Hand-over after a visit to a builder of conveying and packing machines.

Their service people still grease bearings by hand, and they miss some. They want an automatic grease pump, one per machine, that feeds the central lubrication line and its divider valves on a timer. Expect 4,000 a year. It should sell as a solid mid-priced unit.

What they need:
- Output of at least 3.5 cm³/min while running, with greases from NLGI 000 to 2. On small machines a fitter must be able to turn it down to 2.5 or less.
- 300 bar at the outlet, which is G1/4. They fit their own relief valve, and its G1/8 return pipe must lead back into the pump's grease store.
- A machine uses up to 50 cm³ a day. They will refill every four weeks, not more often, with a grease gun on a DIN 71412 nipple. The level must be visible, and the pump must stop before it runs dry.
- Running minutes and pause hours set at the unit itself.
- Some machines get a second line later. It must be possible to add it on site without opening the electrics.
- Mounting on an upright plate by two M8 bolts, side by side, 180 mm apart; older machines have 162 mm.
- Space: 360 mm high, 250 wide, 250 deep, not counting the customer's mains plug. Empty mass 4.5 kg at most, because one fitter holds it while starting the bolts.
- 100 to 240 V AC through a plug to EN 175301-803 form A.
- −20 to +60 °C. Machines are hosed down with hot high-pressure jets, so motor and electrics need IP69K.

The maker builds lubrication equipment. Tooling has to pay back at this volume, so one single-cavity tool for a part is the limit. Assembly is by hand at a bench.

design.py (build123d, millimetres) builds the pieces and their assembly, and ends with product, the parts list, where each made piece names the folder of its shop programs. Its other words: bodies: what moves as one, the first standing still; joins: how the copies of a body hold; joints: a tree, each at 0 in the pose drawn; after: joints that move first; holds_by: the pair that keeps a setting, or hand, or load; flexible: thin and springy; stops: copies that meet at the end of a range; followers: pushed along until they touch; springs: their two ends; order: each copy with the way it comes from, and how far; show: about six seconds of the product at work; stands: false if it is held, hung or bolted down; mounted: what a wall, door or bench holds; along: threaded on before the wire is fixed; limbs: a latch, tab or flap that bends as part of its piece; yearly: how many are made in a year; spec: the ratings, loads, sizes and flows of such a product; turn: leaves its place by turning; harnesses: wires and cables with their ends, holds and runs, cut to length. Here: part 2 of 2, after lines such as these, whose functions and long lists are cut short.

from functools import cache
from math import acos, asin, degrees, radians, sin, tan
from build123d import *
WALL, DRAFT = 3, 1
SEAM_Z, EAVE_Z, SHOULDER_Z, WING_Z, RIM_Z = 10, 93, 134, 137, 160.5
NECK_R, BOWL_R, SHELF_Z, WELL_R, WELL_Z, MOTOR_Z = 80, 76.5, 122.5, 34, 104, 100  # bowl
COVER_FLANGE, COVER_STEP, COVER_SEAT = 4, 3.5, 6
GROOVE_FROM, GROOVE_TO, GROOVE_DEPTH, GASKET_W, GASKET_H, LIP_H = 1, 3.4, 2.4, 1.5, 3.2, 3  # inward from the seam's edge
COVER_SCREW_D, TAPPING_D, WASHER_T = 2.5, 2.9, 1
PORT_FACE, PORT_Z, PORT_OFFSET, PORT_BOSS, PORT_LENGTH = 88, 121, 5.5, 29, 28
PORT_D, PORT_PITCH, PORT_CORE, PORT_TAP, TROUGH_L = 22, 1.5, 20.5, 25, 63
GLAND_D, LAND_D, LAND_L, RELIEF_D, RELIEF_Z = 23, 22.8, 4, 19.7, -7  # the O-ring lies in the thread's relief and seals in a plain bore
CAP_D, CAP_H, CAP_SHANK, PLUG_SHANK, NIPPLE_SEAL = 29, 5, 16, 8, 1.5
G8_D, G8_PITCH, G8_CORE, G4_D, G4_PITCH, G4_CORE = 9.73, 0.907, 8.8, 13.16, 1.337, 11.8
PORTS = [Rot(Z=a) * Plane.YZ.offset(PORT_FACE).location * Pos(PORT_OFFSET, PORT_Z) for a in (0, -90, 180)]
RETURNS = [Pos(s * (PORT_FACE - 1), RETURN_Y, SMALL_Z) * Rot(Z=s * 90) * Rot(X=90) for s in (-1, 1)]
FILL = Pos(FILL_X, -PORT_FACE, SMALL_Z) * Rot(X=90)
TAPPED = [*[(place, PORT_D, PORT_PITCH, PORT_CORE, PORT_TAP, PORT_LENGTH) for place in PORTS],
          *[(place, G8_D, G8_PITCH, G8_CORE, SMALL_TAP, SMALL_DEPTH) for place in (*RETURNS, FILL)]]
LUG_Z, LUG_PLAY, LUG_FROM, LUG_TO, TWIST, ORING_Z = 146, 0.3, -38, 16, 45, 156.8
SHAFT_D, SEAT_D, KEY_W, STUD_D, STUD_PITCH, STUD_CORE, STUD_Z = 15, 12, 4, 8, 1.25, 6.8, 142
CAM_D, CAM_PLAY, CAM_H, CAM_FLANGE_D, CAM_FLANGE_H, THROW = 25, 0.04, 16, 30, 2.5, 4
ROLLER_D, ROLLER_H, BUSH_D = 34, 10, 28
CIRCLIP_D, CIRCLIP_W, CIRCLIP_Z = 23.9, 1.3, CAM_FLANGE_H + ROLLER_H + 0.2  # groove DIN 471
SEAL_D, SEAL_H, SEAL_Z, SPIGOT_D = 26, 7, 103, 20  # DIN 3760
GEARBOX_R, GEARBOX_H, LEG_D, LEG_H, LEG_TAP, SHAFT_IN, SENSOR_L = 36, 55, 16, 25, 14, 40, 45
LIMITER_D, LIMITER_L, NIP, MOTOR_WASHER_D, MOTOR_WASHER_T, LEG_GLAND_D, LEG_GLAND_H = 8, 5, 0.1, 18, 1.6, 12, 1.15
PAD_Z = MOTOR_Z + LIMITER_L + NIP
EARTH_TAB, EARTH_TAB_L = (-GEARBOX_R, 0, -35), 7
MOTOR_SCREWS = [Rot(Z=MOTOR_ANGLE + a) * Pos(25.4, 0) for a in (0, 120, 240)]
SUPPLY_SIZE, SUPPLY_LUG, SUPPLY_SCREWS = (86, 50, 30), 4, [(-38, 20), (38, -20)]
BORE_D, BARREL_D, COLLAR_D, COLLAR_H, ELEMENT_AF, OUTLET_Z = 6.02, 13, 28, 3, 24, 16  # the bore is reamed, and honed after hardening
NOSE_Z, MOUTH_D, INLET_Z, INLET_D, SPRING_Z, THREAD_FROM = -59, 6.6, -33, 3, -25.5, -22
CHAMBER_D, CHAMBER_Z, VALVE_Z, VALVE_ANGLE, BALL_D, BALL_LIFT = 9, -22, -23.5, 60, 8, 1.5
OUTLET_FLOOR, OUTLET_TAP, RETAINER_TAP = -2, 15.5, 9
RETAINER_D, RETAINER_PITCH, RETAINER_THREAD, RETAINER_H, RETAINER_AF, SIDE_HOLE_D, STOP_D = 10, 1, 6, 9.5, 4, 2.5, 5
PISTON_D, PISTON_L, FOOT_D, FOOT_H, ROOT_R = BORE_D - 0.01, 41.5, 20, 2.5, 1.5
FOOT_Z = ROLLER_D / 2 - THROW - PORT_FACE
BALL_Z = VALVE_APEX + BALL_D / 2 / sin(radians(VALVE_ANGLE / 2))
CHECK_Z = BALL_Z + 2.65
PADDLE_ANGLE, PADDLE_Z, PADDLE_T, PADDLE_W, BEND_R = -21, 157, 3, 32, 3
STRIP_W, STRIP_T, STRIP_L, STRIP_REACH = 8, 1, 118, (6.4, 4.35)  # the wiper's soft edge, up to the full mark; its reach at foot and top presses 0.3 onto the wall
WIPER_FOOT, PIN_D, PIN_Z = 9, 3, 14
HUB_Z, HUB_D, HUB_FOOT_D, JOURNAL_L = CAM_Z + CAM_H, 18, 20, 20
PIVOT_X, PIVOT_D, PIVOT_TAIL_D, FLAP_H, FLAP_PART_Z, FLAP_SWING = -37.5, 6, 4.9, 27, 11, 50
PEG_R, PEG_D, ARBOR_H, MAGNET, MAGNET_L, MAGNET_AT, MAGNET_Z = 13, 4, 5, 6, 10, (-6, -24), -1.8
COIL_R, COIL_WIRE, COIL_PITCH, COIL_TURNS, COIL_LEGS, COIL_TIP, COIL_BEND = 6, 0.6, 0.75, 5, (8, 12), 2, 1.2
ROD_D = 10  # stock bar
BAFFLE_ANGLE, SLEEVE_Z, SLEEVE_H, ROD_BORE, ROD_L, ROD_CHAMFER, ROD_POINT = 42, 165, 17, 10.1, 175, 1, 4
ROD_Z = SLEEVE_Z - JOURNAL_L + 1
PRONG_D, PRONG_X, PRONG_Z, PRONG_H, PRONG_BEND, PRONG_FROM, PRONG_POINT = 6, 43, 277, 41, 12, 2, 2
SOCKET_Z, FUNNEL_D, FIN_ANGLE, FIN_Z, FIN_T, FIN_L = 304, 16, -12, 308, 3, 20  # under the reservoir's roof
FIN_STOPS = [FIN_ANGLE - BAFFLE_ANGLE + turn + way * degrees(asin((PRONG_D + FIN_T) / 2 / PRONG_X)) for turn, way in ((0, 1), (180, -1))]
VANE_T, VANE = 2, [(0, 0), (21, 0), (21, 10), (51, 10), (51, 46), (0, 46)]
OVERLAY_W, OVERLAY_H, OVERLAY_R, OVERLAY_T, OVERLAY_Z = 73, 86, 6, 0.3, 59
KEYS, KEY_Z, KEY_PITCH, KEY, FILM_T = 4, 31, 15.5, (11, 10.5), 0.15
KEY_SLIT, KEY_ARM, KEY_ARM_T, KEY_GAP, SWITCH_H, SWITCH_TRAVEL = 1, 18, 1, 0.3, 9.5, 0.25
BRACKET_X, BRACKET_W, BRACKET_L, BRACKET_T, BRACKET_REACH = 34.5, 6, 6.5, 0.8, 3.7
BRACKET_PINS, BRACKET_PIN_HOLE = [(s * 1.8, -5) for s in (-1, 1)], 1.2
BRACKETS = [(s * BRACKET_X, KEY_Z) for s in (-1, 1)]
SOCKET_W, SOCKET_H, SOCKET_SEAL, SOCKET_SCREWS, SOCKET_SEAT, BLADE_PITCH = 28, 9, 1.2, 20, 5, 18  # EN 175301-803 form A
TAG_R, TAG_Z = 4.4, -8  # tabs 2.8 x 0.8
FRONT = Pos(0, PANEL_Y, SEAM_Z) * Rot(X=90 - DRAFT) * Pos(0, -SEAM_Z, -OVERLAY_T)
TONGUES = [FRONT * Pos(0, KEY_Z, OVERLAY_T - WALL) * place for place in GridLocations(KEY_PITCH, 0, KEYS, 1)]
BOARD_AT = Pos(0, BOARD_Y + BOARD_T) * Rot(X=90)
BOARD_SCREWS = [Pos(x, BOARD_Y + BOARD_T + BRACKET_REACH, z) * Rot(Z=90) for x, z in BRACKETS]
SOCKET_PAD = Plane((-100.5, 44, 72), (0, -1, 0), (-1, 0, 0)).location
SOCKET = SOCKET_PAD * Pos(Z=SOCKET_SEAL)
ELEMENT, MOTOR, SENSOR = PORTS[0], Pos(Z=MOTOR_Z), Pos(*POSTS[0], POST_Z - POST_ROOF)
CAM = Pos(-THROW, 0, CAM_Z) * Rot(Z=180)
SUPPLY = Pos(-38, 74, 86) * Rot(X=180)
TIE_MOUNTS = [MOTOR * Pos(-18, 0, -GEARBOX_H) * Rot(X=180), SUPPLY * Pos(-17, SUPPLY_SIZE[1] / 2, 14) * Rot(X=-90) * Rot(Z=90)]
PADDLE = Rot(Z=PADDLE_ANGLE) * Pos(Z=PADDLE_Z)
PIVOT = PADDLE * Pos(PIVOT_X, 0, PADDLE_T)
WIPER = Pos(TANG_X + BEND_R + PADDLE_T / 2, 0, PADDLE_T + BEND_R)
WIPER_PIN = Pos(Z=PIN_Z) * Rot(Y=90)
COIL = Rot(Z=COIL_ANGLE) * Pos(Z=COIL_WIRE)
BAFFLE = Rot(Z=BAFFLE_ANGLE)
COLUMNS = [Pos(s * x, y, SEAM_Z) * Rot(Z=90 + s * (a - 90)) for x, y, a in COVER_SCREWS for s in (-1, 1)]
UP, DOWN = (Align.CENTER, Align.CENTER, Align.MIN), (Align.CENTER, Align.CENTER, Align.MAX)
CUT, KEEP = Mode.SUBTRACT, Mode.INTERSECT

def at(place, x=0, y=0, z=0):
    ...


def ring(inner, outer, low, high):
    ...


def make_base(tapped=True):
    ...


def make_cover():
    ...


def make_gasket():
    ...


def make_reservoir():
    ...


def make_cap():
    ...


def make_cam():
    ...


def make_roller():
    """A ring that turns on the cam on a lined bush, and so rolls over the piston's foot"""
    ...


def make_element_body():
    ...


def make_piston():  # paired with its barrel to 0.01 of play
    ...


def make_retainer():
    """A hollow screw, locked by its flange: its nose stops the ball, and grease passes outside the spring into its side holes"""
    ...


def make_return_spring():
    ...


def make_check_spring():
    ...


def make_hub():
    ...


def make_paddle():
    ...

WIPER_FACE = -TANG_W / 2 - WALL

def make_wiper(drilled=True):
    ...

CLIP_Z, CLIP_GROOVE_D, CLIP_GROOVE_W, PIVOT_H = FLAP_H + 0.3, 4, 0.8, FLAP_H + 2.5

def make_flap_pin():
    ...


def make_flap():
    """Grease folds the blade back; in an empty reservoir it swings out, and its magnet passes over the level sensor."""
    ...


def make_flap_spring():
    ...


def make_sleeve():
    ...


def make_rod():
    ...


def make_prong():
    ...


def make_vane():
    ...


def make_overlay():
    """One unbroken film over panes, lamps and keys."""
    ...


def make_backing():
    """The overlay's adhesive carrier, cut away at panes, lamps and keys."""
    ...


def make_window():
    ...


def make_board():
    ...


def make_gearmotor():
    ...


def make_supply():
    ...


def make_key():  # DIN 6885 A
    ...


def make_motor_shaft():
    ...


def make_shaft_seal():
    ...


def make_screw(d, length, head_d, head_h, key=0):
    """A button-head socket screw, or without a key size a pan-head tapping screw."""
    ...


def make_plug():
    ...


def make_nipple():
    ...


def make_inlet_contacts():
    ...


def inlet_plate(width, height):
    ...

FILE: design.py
def make_inlet():
    with BuildPart() as inlet:
        add(inlet_plate(SOCKET_W, SOCKET_H))
        with Locations(Pos(Z=SOCKET_H)):
            Box(12, 22, 3, mode=CUT)
            Hole(1.5, SOCKET_H - 2)
            with GridLocations(SOCKET_SCREWS, SOCKET_SCREWS, 2, 2):
                Hole(3, SOCKET_H - SOCKET_SEAT)
        add(make_inlet_contacts(), mode=CUT)
    return inlet.part


def make_inlet_gasket():
    with BuildPart() as gasket:
        add(inlet_plate(SOCKET_W + 1, 1.5))
        Box(13, 16, 4, mode=CUT)
    return gasket.part


def make_clip(groove_d, outer_d, thickness, gap):
    with BuildPart() as clip:
        add(ring(groove_d / 2, outer_d / 2, 0, thickness))
        Box(outer_d, gap, thickness, align=(Align.MIN, Align.CENTER, Align.MIN), mode=CUT)
    return clip.part


def make_bracket():
    with BuildPart() as bracket:
        for size in ((BRACKET_L, BRACKET_T), (BRACKET_T, BRACKET_L)):
            Box(BRACKET_W, *size, align=(Align.CENTER, Align.MAX, Align.MIN))
        with Locations(*BRACKET_PINS):
            Cylinder(0.5, 3, align=DOWN)
        with Locations(Pos(Z=BRACKET_REACH) * Rot(X=90)):
            Hole(1.35)
    return bracket.part


def make_tie_mount():
    with BuildPart() as mount:
        Box(19, 19, 1.2, align=UP)
        Box(5, 9, 4.2, align=UP)
        with Locations((0, 0, 1.2)):
            Box(5, 5, 1.8, align=UP, mode=CUT)
    return mount.part


def make_wiper_edge():
    """A rubber strip on the wiper's leading face, slanted with the reservoir's wall."""
    foot, top = STRIP_REACH
    with BuildPart() as strip:
        with BuildSketch(Plane.XZ.offset(-WIPER_FACE)):
            Polygon((foot - STRIP_W, 0), (foot, 0), (top, STRIP_L), (top - STRIP_W, STRIP_L), align=None)
        extrude(amount=STRIP_T)
    return strip.part


def make_oring(bore, cord):
    return Torus((bore + cord) / 2, cord / 2)


if __name__ == "__main__":
    cap, port_ring, plug, tie_mount = make_cap(), make_oring(19.5, 2), make_plug(), make_tie_mount()
    motor_screw, motor_washer = make_screw(6, 16, 10.5, 3.3, 4), ring(3.2, MOTOR_WASHER_D / 2, 0, MOTOR_WASHER_T)
    limiter, leg_ring = ring(3.2, LIMITER_D / 2 + 0.04, 0, LIMITER_L), make_oring(LIMITER_D, 1.5)
    cover_screw, cover_washer = make_screw(COVER_SCREW_D, 14, 4.8, 2), ring(1.55, 3.2, 0, WASHER_T)
    board_screw, bracket = make_screw(COVER_SCREW_D, 10, 4.8, 2), make_bracket()
    tapping_screw = make_screw(TAPPING_D, 13, 5.5, 2.4)
    assembly = Compound(children=[
        Location() * make_base(),  # Base-1
        Location() * make_cover(),  # Cover-1
        Pos(Z=SEAM_Z - (GROOVE_DEPTH + GASKET_H) / 2) * make_gasket(),  # Cover gasket-1
        *[place * Pos(Z=COVER_SEAT - WASHER_T - SEAM_Z) * cover_washer for place in COLUMNS],  # Cover washer
        *[place * Pos(Z=COVER_SEAT - WASHER_T - SEAM_Z) * Rot(X=180) * cover_screw for place in COLUMNS],  # Cover screw
        Location() * make_reservoir(),  # Reservoir-1
        Pos(Z=ORING_Z) * make_oring(159, 3),  # Reservoir O-ring-1
        MOTOR * make_gearmotor(),  # Gearmotor-1
        MOTOR * make_motor_shaft(),  # Motor shaft-1
        *[MOTOR * place * limiter for place in MOTOR_SCREWS],  # Screw sleeve
        *[MOTOR * place * Pos(Z=LEG_GLAND_H / 2) * leg_ring for place in MOTOR_SCREWS],  # Motor O-ring
        *[place * Pos(Z=PAD_Z) * motor_washer for place in MOTOR_SCREWS],  # Motor washer
        *[place * Pos(Z=PAD_Z + MOTOR_WASHER_T) * motor_screw for place in MOTOR_SCREWS],  # Motor screw
        *[place * tie_mount for place in TIE_MOUNTS],  # Tie mount
        SUPPLY * make_supply(),  # Power supply-1
        *[SUPPLY * Pos(x, y, SUPPLY_LUG) * tapping_screw for x, y in SUPPLY_SCREWS],  # Supply screw
        Pos(Z=SEAL_Z) * make_shaft_seal(),  # Shaft seal-1
        Pos(Z=PORT_Z) * make_key(),  # Shaft key-1
        CAM * make_cam(),  # Cam-1
        CAM * Pos(Z=CAM_FLANGE_H) * make_roller(),  # Cam ring-1
        CAM * Pos(Z=CAM_FLANGE_H) * ring(CAM_D / 2, BUSH_D / 2 + 0.025, 0, ROLLER_H),  # Cam bush-1
        CAM * Pos(Z=CIRCLIP_Z + 0.05) * make_clip(CIRCLIP_D, 30, 1.2, 3),  # Cam circlip-1
        ELEMENT * make_element_body(),  # Element body-1
        ELEMENT * Pos(Z=FOOT_Z) * make_piston(),  # Piston-1
        ELEMENT * Pos(Z=FOOT_Z + FOOT_H) * make_return_spring(),  # Return spring-1
        ELEMENT * Pos(Z=BALL_Z) * Sphere(BALL_D / 2),  # Check ball-1
        ELEMENT * Pos(Z=CHECK_Z) * make_check_spring(),  # Check spring-1
        ELEMENT * Pos(Z=OUTLET_FLOOR) * Rot(X=180) * make_retainer(),  # Retainer-1
        *[place * Pos(Z=(RELIEF_Z - LAND_L) / 2) * port_ring for place in PORTS],  # Port O-ring
        *[place * cap for place in PORTS[1:]],  # Port cap
        *[place * plug for place in RETURNS],  # Hex plug
        FILL * ring(5, 6.75, 0, NIPPLE_SEAL),  # Nipple washer-1
        FILL * Pos(Z=NIPPLE_SEAL) * Rot(Z=12) * make_nipple(),  # Fill nipple-1
        Pos(Z=HUB_Z) * make_hub(),  # Paddle hub-1
        PADDLE * make_paddle(),  # Paddle-1
        PADDLE * WIPER * make_wiper(),  # Wiper-1
        PADDLE * WIPER * make_wiper_edge(),  # Wiper edge-1
        PADDLE * WIPER * WIPER_PIN * ring(0.9, PIN_D / 2 + 0.04, -4, 4),  # Wiper pin-1
        PIVOT * make_flap_pin(),  # Flap pin-1
        PIVOT * make_flap(),  # Level flap-1
        PIVOT * COIL * make_flap_spring(),  # Flap spring-1
        PIVOT * Pos(Z=CLIP_Z + 0.05) * make_clip(CLIP_GROOVE_D, 9, 0.7, 3.3),  # Flap clip-1
        PIVOT * Pos(*MAGNET_AT, MAGNET_Z) * Cylinder(MAGNET / 2, MAGNET_L, align=UP),  # Magnet-1
        SENSOR * Cylinder(3, SENSOR_L, align=DOWN),  # Level sensor-1
        Pos(Z=SLEEVE_Z) * Rot(X=180) * make_sleeve(),  # Baffle sleeve-1
        BAFFLE * Pos(Z=ROD_Z) * make_rod(),  # Baffle rod-1
        BAFFLE * Pos(Z=PRONG_Z) * make_prong(),  # Baffle prong-1
        BAFFLE * Pos(ROD_D / 2, VANE_T / 2, SLEEVE_Z + SLEEVE_H) * Rot(X=90) * make_vane(),  # Baffle vane-1
        FRONT * Pos(Z=OVERLAY_T - FILM_T) * make_overlay(),  # Overlay-1
        FRONT * make_backing(),  # Overlay backing-1
        FRONT * make_window(),  # Window-1
        BOARD_AT * make_board(),  # Timer board-1
        *[BOARD_AT * Pos(x, z) * Rot(Y=180) * bracket for x, z in BRACKETS],  # Board bracket
        *[place * Pos(Z=-BRACKET_T) * Rot(X=180) * board_screw for place in BOARD_SCREWS],  # Board screw
        SOCKET_PAD * Pos(Z=-0.15) * make_inlet_gasket(),  # Inlet gasket-1
        SOCKET * make_inlet(),  # Power inlet-1
        SOCKET * make_inlet_contacts(),  # Inlet contacts-1
        *[SOCKET * place * Pos(Z=SOCKET_SEAT) * tapping_screw for place in GridLocations(SOCKET_SCREWS, SOCKET_SCREWS, 2, 2)],  # Inlet screw
    ])


def made(folder, material, finish, **more):
    return {"folder": folder, "material": material, "finish": finish, **more}


def thread(male, d, pitch, start, end, place=Location()):
    return {"male": male, "d": d, "pitch": pitch, "from": at(place, z=start), "to": at(place, z=end)}


def copies(name, count):
    return [f"{name}-{n + 1}" for n in range(count)]


def put(what, way, travel):
    return {"put": [what] if isinstance(what, str) else what, "from": way, "travel": travel}


CAP_THREADS = [thread(True, PORT_D, PORT_PITCH, RELIEF_Z, -CAP_SHANK)]
KEY_TOUCH, KEY_SWING = degrees(KEY_GAP / KEY_ARM), degrees((KEY_GAP + SWITCH_TRAVEL) / KEY_ARM)
NYLON, BLACK, ZINC = "PA6-GF30", "#3b3b39 plastic", "zinc steel"
GEARMOTOR = "worm gearmotor 24 V 48 W, 24 rpm, 10 N m, on three M6 legs, with keyed 12 mm shaft and left-hand M8 end"
INLET = "panel plug EN 175301-803 form A, 2 + PE, 10 A"
RIGHT, LEFT, AHEAD, BEHIND, ABOVE, BELOW, OFF_PANEL = [1, 0, 0], [-1, 0, 0], [0, -1, 0], [0, 1, 0], [0, 0, 1], [0, 0, -1], list(Plane(FRONT).z_dir)

product = {
    "name": "Automatic grease lubrication pump",
    "yearly": 4000,
    "pieces": {
        "Base": made("base", f"{NYLON} V0", BLACK, threads=[thread(False, d, pitch, 0, -depth, place) for place, d, pitch, _, depth, _ in TAPPED]),
        "Cover": made("cover", f"{NYLON} V0", BLACK),
        "Cover gasket": made("gasket", "rubber NBR", "black rubber"),
        "Reservoir": made("reservoir", "copolyester", "#b4b8dc clear"),
        "Port cap": made("cap", NYLON, BLACK, threads=CAP_THREADS),
        "Cam": made("cam", "case-hardening steel 16MnCr5", "steel"),
        "Cam ring": made("cam_ring", "bearing steel 100Cr6", "steel"),
        "Element body": made("element_body", "case-hardening steel 16MnCr5", ZINC, threads=[
            thread(True, PORT_D, PORT_PITCH, RELIEF_Z, THREAD_FROM), thread(False, RETAINER_D, RETAINER_PITCH, OUTLET_FLOOR, OUTLET_FLOOR - RETAINER_TAP),
            thread(False, G4_D, G4_PITCH, OUTLET_Z, OUTLET_Z - OUTLET_TAP)]),
        "Piston": made("piston", "bearing steel 100Cr6", "steel"),
        "Retainer": made("retainer", "free-cutting steel 11SMnPb30", "blackened steel", threads=[thread(True, RETAINER_D, RETAINER_PITCH, 0, RETAINER_THREAD)]),
        "Return spring": made("return_spring", "spring steel", "steel"),
        "Check spring": made("check_spring", "spring steel", "steel"),
        "Paddle hub": made("hub", "mild steel S235", ZINC),
        "Paddle": made("paddle", "structural steel S355", ZINC),
        "Wiper": made("wiper", "PA6", BLACK),
        "Flap pin": made("flap_pin", "mild steel S235", ZINC),
        "Level flap": made("flap", NYLON, BLACK),
        "Flap spring": made("flap_spring", "stainless spring steel 301", "stainless steel"),
        "Baffle sleeve": made("sleeve", "mild steel S235", ZINC),
        "Baffle rod": made("rod", "mild steel S235", ZINC),
        "Baffle prong": made("prong", "mild steel S235", ZINC),
        "Baffle vane": made("vane", "mild steel S235", ZINC),
        "Overlay": made("overlay", "PET", "clear"),
        "Overlay backing": made("backing", "PET", "#2462b4 plastic"),
        "Window": made("window", "PC", "#8a8478 clear"),
        "Timer board": made("board", "FR4", "black"),
        "Gearmotor": {"bought": GEARMOTOR, "finish": "aluminium", "material": "aluminium", "grams": 1200,
                      "threads": [thread(False, 6, 1, 0, -LEG_TAP, place) for place in MOTOR_SCREWS]},
        "Motor shaft": {"bought": GEARMOTOR, "finish": "steel", "material": "steel", "grams": 90,
                        "threads": [thread(True, STUD_D, STUD_PITCH, HUB_Z - 0.5 - MOTOR_Z, STUD_Z - MOTOR_Z)]},  # left hand
        "Power supply": {"bought": "encapsulated power supply 100-240 V AC to 24 V 90 W, with mains fuse", "finish": "black plastic", "material": "PBT", "grams": 200},
        "Supply screw": {"bought": "TAPPING 2.9x13"},
        "Tie mount": {"bought": "self-adhesive cable tie mount 19 x 19", "finish": "white plastic", "material": "PA6", "grams": 0.6},
        "Shaft key": {"bought": "parallel key DIN 6885 A 4x4x12", "finish": "steel", "material": "steel", "grams": 1.4},
        "Shaft seal": {"bought": "radial shaft seal DIN 3760 A 15x26x7 NBR", "finish": "black rubber", "material": "rubber NBR", "grams": 4},
        "Cam bush": {"bought": "wrapped PTFE-lined bush ISO 3547 25x28x10", "finish": "tin", "material": "steel", "grams": 9},
        "Cam circlip": {"bought": "circlip DIN 471 25x1.2", "finish": "blackened steel", "material": "spring steel", "grams": 2, "flexible": True},
        "Screw sleeve": {"bought": "knurled compression limiter for M6, 8 x 5", "finish": ZINC, "material": "steel", "grams": 0.8},
        "Motor O-ring": {"bought": "ORING 8x1.5", "material": "rubber NBR"},
        "Motor washer": {"bought": "large washer ISO 7093 6.4 x 18 x 1.6", "finish": ZINC, "material": "steel", "grams": 2.8},
        "Motor screw": {"bought": "ISO7380 M6x16"},
        "Cover screw": {"bought": "TAPPING 2.5x14"},
        "Cover washer": {"bought": "bonded sealing washer 3.1 x 6.4 x 1, steel and NBR", "finish": ZINC, "material": "steel", "grams": 0.2},
        "Inlet screw": {"bought": "TAPPING 2.9x13"},
        "Board screw": {"bought": "TAPPING 2.5x10"},
        "Board bracket": {"bought": "solder-in angle bracket for boards, hole 2.7", "finish": "tin", "material": "brass", "grams": 0.5},
        "Reservoir O-ring": {"bought": "ORING 159x3", "material": "rubber NBR"},
        "Port O-ring": {"bought": "ORING 19.5x2", "material": "rubber NBR"},
        "Check ball": {"bought": "BALL 8"},
        "Wiper edge": {"bought": "rubber strip 8 x 1, NBR, cut to 118", "finish": "black rubber", "material": "rubber NBR", "grams": 1.1},
        "Wiper pin": {"bought": "slotted spring pin ISO 8752 3x8", "finish": "blackened steel", "material": "spring steel", "grams": 0.3},
        "Flap clip": {"bought": "DIN6799 4"},
        "Magnet": {"bought": "MAGNET 6x10"},
        "Hex plug": {"bought": "hexagon blanking plug G1/8 with captive NBR seal", "finish": ZINC, "material": "steel", "grams": 12,
                     "threads": [thread(True, G8_D, G8_PITCH, 0, -PLUG_SHANK)]},
        "Fill nipple": {"bought": "grease nipple DIN 71412 A G1/8 with ball check, yellow zinc plated", "finish": "#dab094 zinc steel", "material": "steel", "grams": 15,
                        "threads": [thread(True, G8_D, G8_PITCH, 0, -PLUG_SHANK - NIPPLE_SEAL)]},
        "Nipple washer": {"bought": "sealing washer DIN 7603 A 10 x 13.5 x 1.5, polyamide", "finish": "black plastic", "material": "PA6", "grams": 0.1},
        "Level sensor": {"bought": "reed sensor 6 x 45, normally open, 0.5 A, with leads", "finish": "black plastic", "material": "PBT", "grams": 3},
        "Power inlet": {"bought": INLET, "finish": "black plastic", "material": "PA6", "grams": 8},
        "Inlet contacts": {"bought": INLET, "finish": "tin", "material": "brass", "grams": 4, "threads": [thread(False, 3, 0.5, SOCKET_H, 2)]},
        "Inlet gasket": {"bought": "flat gasket for EN 175301-803 form A, NBR 1.5", "finish": "#7a6a5a rubber", "material": "rubber NBR", "grams": 1},
    },
    "bodies": {
        "frame": ["Base-1"],
        "rotor": ["Motor shaft-1", "Shaft key-1", "Cam-1", "Cam circlip-1", "Paddle hub-1", "Paddle-1", "Wiper-1", "Wiper edge-1", "Wiper pin-1",
                  "Flap pin-1", "Flap clip-1", "Flap spring-1"],
        "roller": ["Cam ring-1", "Cam bush-1"],
        "baffle": [f"Baffle {name}-1" for name in ("rod", "sleeve", "prong", "vane")],
        "flap": ["Level flap-1", "Magnet-1"],
        "piston": ["Piston-1", "Return spring-1"],
        "ball": ["Check ball-1"],
    },
    "joins": [
        ["Paddle-1", "Paddle hub-1", "weld"], ["Flap pin-1", "Paddle-1", "weld"],
        *[[f"Baffle {name}-1", "Baffle rod-1", "weld"] for name in ("sleeve", "prong", "vane")],
        ["Wiper pin-1", "Paddle-1", "press"], ["Wiper pin-1", "Wiper-1", "press"], ["Wiper edge-1", "Wiper-1", "glue"], ["Shaft seal-1", "Base-1", "press"],
        ["Reservoir O-ring-1", "Base-1", "press"],  # stretched onto the neck
        *[[name, "Gearmotor-1", "glue"] for name in copies("Motor screw", 3)],  # thread locker
        *[[name, "Base-1", "press"] for name in copies("Screw sleeve", 3)], ["Cam bush-1", "Cam ring-1", "press"],
        ["Return spring-1", "Piston-1", "snap"], *[[name, "Timer board-1", "solder"] for name in copies("Board bracket", 2)],
        ["Magnet-1", "Level flap-1", "glue"], ["Level sensor-1", "Base-1", "glue"], ["Tie mount-1", "Gearmotor-1", "glue"], ["Tie mount-2", "Power supply-1", "glue"],
        *[["Overlay backing-1", name, "glue"] for name in ("Overlay-1", "Base-1", "Window-1")],
        ["Reservoir-1", "Base-1", "snap"],  # a bayonet whose lugs pass a detent
    ],
    "joints": [
        {"name": "drive", "type": "hinge", "on": "frame", "moves": "rotor", "at": [0, 0, MOTOR_Z], "axis": BELOW},
        {"name": "stroke", "type": "slide", "on": "frame", "moves": "piston", "at": at(ELEMENT, z=NOSE_Z), "axis": RIGHT, "range": [0, 2 * THROW]},
        {"name": "ring", "type": "hinge", "on": "rotor", "moves": "roller", "at": [-THROW, 0, PORT_Z], "axis": ABOVE},
        # The grease moves baffle, ball and flap; springs return the last two
        {"name": "settle", "type": "hinge", "on": "frame", "moves": "baffle", "at": [0, 0, FIN_Z], "axis": ABOVE, "range": FIN_STOPS, "holds_by": "load"},
        {"name": "check", "type": "slide", "on": "frame", "moves": "ball", "at": at(ELEMENT, z=BALL_Z), "axis": RIGHT, "range": [0, BALL_LIFT], "holds_by": "load"},
        {"name": "level", "type": "hinge", "on": "rotor", "moves": "flap", "at": at(PIVOT), "axis": ABOVE, "range": [0, FLAP_SWING], "holds_by": "load"},
    ],
    "limbs": [{"name": f"key {n}", "of": "Base-1", "at": at(place, 0, KEY_ARM, KEY_ARM_T / 2), "axis": RIGHT, "range": [0, KEY_SWING],
               "box": [at(place, (KEY_SLIT - KEY[0]) / 2, (KEY_SLIT - KEY[1]) / 2, WALL + 1), at(place, (KEY[0] - KEY_SLIT) / 2, KEY_ARM, -1)]}
              for n, place in enumerate(TONGUES, 1)],
    "stops": [
        {"joint": "check", "at": 0, "between": ["Check ball-1", "Element body-1"]},
        {"joint": "check", "at": BALL_LIFT, "between": ["Check ball-1", "Retainer-1"]},
        *[{"joint": "settle", "at": angle, "between": ["Baffle prong-1", "Reservoir-1"]} for angle in FIN_STOPS],
        *[{"joint": "level", "at": angle, "between": ["Level flap-1", "Paddle-1"]} for angle in (0, FLAP_SWING)],
    ],
    "followers": [{"joint": "stroke", "between": ["Piston-1", "Cam ring-1"], "toward": -1}],
    "springs": [
        {"copy": "Return spring-1", "from": ["piston", at(ELEMENT, z=FOOT_Z + FOOT_H)], "to": ["frame", at(ELEMENT, z=SPRING_Z)]},
        {"copy": "Check spring-1", "from": ["ball", at(ELEMENT, z=CHECK_Z)], "to": ["frame", at(ELEMENT, z=OUTLET_FLOOR - RETAINER_H)]},
        {"copy": "Flap spring-1", "from": ["rotor", at(PIVOT * COIL, COIL_R, -COIL_LEGS[0] - COIL_BEND, -COIL_TIP - COIL_BEND)],
         "to": ["flap", at(PIVOT * COIL, COIL_R, COIL_LEGS[1], COIL_PITCH * COIL_TURNS)]},
    ],
    "order": [
        {"put": ["Base-1"]},
        put("Shaft seal-1", ABOVE, 70),
        put("Level sensor-1", BELOW, 150),
        put(copies("Screw sleeve", 3), ABOVE, 70),
        put(copies("Motor O-ring", 3), BELOW, 110),
        put(["Gearmotor-1", "Motor shaft-1"], BELOW, 140),
        {"group": "supply", "steps": [{"put": ["Power supply-1"]}, put("Tie mount-2", AHEAD, 10)]},
        put("@supply", BELOW, 90),
        put(["Tie mount-1", *copies("Supply screw", 2)], BELOW, 90),
        put(copies("Motor washer", 3), ABOVE, 70),
        put(copies("Motor screw", 3), ABOVE, 80),
        {"put": ["Shaft key-1"], "path": [[-6, 0, 0], [0, 0, 60]]},
        {"group": "roller", "steps": [{"put": ["Cam ring-1"]}, put("Cam bush-1", ABOVE, 15)]},
        {"group": "cam", "steps": [{"put": ["Cam-1"]}, put("@roller", ABOVE, 20), put("Cam circlip-1", ABOVE, 10)]},
        put("@cam", ABOVE, 60),
        {"group": "timer", "steps": [{"put": ["Timer board-1"]}, put(copies("Board bracket", 2), BEHIND, 10)]},
        put("@timer", BELOW, 110),
        put(copies("Board screw", 2), BELOW, 30),
        put("Inlet gasket-1", LEFT, 20),
        put(["Power inlet-1", "Inlet contacts-1"], LEFT, 30),
        put(copies("Inlet screw", 4), LEFT, 30),
        put("Window-1", OFF_PANEL, 20),
        {"group": "overlay", "steps": [{"put": ["Overlay backing-1"]}, put("Overlay-1", OFF_PANEL, 5)]},
        put("@overlay", OFF_PANEL, 20),
        {"group": "cover", "steps": [{"put": ["Cover-1"]}, put("Cover gasket-1", ABOVE, 10)]},
        put("@cover", BELOW, 20),
        put(copies("Cover washer", len(COLUMNS)), BELOW, 20),
        put(copies("Cover screw", len(COLUMNS)), BELOW, 30),
        {"group": "element", "steps": [
            {"put": ["Element body-1"]}, put("Check ball-1", RIGHT, 50), put("Check spring-1", RIGHT, 50), put("Retainer-1", RIGHT, 30),
            put("Port O-ring-1", LEFT, 70), put("Return spring-1", LEFT, 40), put("Piston-1", LEFT, 50)]},
        put("@element", RIGHT, 100),
        {"group": "front cap", "steps": [{"put": ["Port cap-1"]}, put("Port O-ring-2", BEHIND, 20)]},
        {"group": "left cap", "steps": [{"put": ["Port cap-2"]}, put("Port O-ring-3", RIGHT, 20)]},
        put("@front cap", AHEAD, 25),
        put("@left cap", LEFT, 30),
        put("Nipple washer-1", AHEAD, 10),
        put("Fill nipple-1", AHEAD, 25),
        put("Hex plug-1", LEFT, 30),
        put("Hex plug-2", RIGHT, 30),
        {"group": "flap", "steps": [{"put": ["Level flap-1"]}, put("Magnet-1", ABOVE, 30)]},
        {"group": "stirrer", "steps": [
            {"put": ["Paddle hub-1"]}, put("Paddle-1", ABOVE, 30), put("Flap pin-1", ABOVE, 20), put("Flap spring-1", ABOVE, 40),
            put("@flap", ABOVE, 40), put("Flap clip-1", at(Rot(Z=PADDLE_ANGLE), -1), 15), put("Wiper-1", ABOVE, 30),
            put("Wiper pin-1", at(Rot(Z=PADDLE_ANGLE), 1), 15), put("Wiper edge-1", at(Rot(Z=PADDLE_ANGLE), 0, -1), 15)]},
        put("@stirrer", ABOVE, 50),
        put("Reservoir O-ring-1", ABOVE, 120),
        {"group": "baffle", "steps": [
            {"put": ["Baffle rod-1"]}, put("Baffle sleeve-1", BELOW, 40), put(["Baffle vane-1", "Baffle prong-1"], at(BAFFLE, 1), 20)]},
        put("@baffle", ABOVE, 50),
        {"put": ["Reservoir-1"], "turn": {"at": [0, 0, 0], "axis": ABOVE, "angle": TWIST}, "from": ABOVE, "travel": 130},
    ],
    "harnesses": [
        {"name": "Mains", "after": "Power inlet-1",
         "ends": {"inlet": {"on": "Inlet contacts-1", "by": "spade 2.8", "at": at(SOCKET, z=TAG_Z), "out": RIGHT,
                            "pins": {"1": at(SOCKET, TAG_R, 0, TAG_Z), "2": at(SOCKET, -TAG_R, 0, TAG_Z), "PE": at(SOCKET, 0, TAG_R, TAG_Z)}},
                  "input": {"on": "Power supply-1", "by": "Mini-Fit 2", "at": at(SUPPLY, -32, -8, SUPPLY_SIZE[2]), "out": BELOW, "row": AHEAD},
                  "earth": {"on": "Gearmotor-1", "by": "spade 4.8", "at": at(MOTOR * Pos(EARTH_TAB), -EARTH_TAB_L), "out": LEFT}},
         "holds": {"tie": {"tie": "Tie mount-2", "at": at(TIE_MOUNTS[1], z=6.8), "along": RIGHT}},
         "runs": [["inlet", 30, "tie"], {"via": ["tie", 100, [-45, 45, 40], "input"], "cover": "sleeve"}, ["tie", 70, [-55, 22, 68], "earth"]],
         "wires": [["L", "inlet.1", "input.1", "0.75 mm2 brown", 0.8], ["N", "inlet.2", "input.2", "0.75 mm2 blue", 0.8],
                   ["PE", "inlet.PE", "earth.1", "0.75 mm2 green-yellow"]]},
        {"name": "Supply and level", "after": "Power inlet-1",
         "ends": {"output": {"on": "Power supply-1", "by": "JST VH 2", "at": at(SUPPLY, 32, 8, SUPPLY_SIZE[2]), "out": BELOW, "row": AHEAD},
                  "supply": {"board": "Timer board-1", "ref": "J1"},
                  "reed": {"on": "Level sensor-1", "by": "lead", "at": at(SENSOR, z=-SENSOR_L), "out": BELOW},
                  "level": {"board": "Timer board-1", "ref": "J3"}},
         "holds": {"tie": {"tie": "Tie mount-1", "at": at(TIE_MOUNTS[0], z=6.3), "along": AHEAD}},
         "runs": [["output", 80, "tie"], ["reed", 120, [-6, 42, 85], [-12, 42, 55], "tie"], ["tie", 80, "supply"], ["tie", 95, "level"]],
         "wires": [["VIN", "output.1", "supply.1", "AWG20 red", 2], ["GND", "output.2", "supply.2", "AWG20 black", 2],
                   ["LEVEL", "reed.1", "level.1", "AWG26 white", 0.01], ["GND", "reed.2", "level.2", "AWG26 black", 0.01]]},
        {"name": "Motor", "after": "Power inlet-1",
         "ends": {"motor": {"on": "Gearmotor-1", "by": "lead", "at": at(MOTOR, 20, 0, -GEARBOX_H), "out": BELOW}, "board": {"board": "Timer board-1", "ref": "J2"}},
         "runs": [["motor", 70, "board"]],
         "wires": [["+24V", "board.1", "motor.1", "AWG20 red", 2], ["MOTOR", "board.3", "motor.2", "AWG20 blue", 2]]},
    ],
    "show": [
        {"light": True, "seconds": 0.5},
        *[{"move": {f"key {KEYS}": angle}, "seconds": 0.3} for angle in (KEY_TOUCH, 0)],
        *[{"move": {"drive": 180 * n, "ring": 180 * n, "check": BALL_LIFT * (n % 2), "level": FLAP_SWING, "settle": FIN_STOPS[0]}, "seconds": 1.25, "steady": True}
          for n in range(1, 5)],
        {"move": {"level": 0}, "seconds": 0.5},
    ],
    "stands": False,
    "mounted": ["Base-1"],
    "spec": {
        "size": [225, 223.5, 326], "grams": 3650, "volts": 230, "watts": 60,
        "ip": 69,  # IP69K is asked of the motor room, and the reservoir is vented
        "mates": [["Element body-1", "G1/4 port", at(ELEMENT, z=OUTLET_Z), RIGHT], ["Power inlet-1", "coil A", at(SOCKET, z=SOCKET_H), LEFT],
                  ["Base-1", "G1/8 port", at(RETURNS[1]), RIGHT], ["Base-1", "G1/8 port", at(FILL), AHEAD], ["Base-1", "holes 180"]],
        "work": [{"drive": "drive", "by": "motor", "out": "stroke", "travel": 2 * THROW, "newtons": 1000, "rated": 10000}],
        "loads": [{"in": "Element body-1", "bar": 351}, {"on": "Cam ring-1", "newtons": 1000, "way": LEFT}, {"on": "Element body-1", "newtons": 1000, "way": RIGHT}],
        "flows": [
            {"of": "grease", "bar": 0, "in": [0, -50, 220], "out": at(ELEMENT, z=INLET_Z + 3), "open": {"drive": 0}, "shut": {"drive": 180}, "bore": 2},
            {"of": "grease", "bar": 351, "in": at(ELEMENT, z=VALVE_Z - 2.2), "out": at(ELEMENT, z=OUTLET_Z - 3),
             "open": {"drive": 120, "check": BALL_LIFT}, "shut": {"drive": 120, "check": 0}},
        ],
    },
}
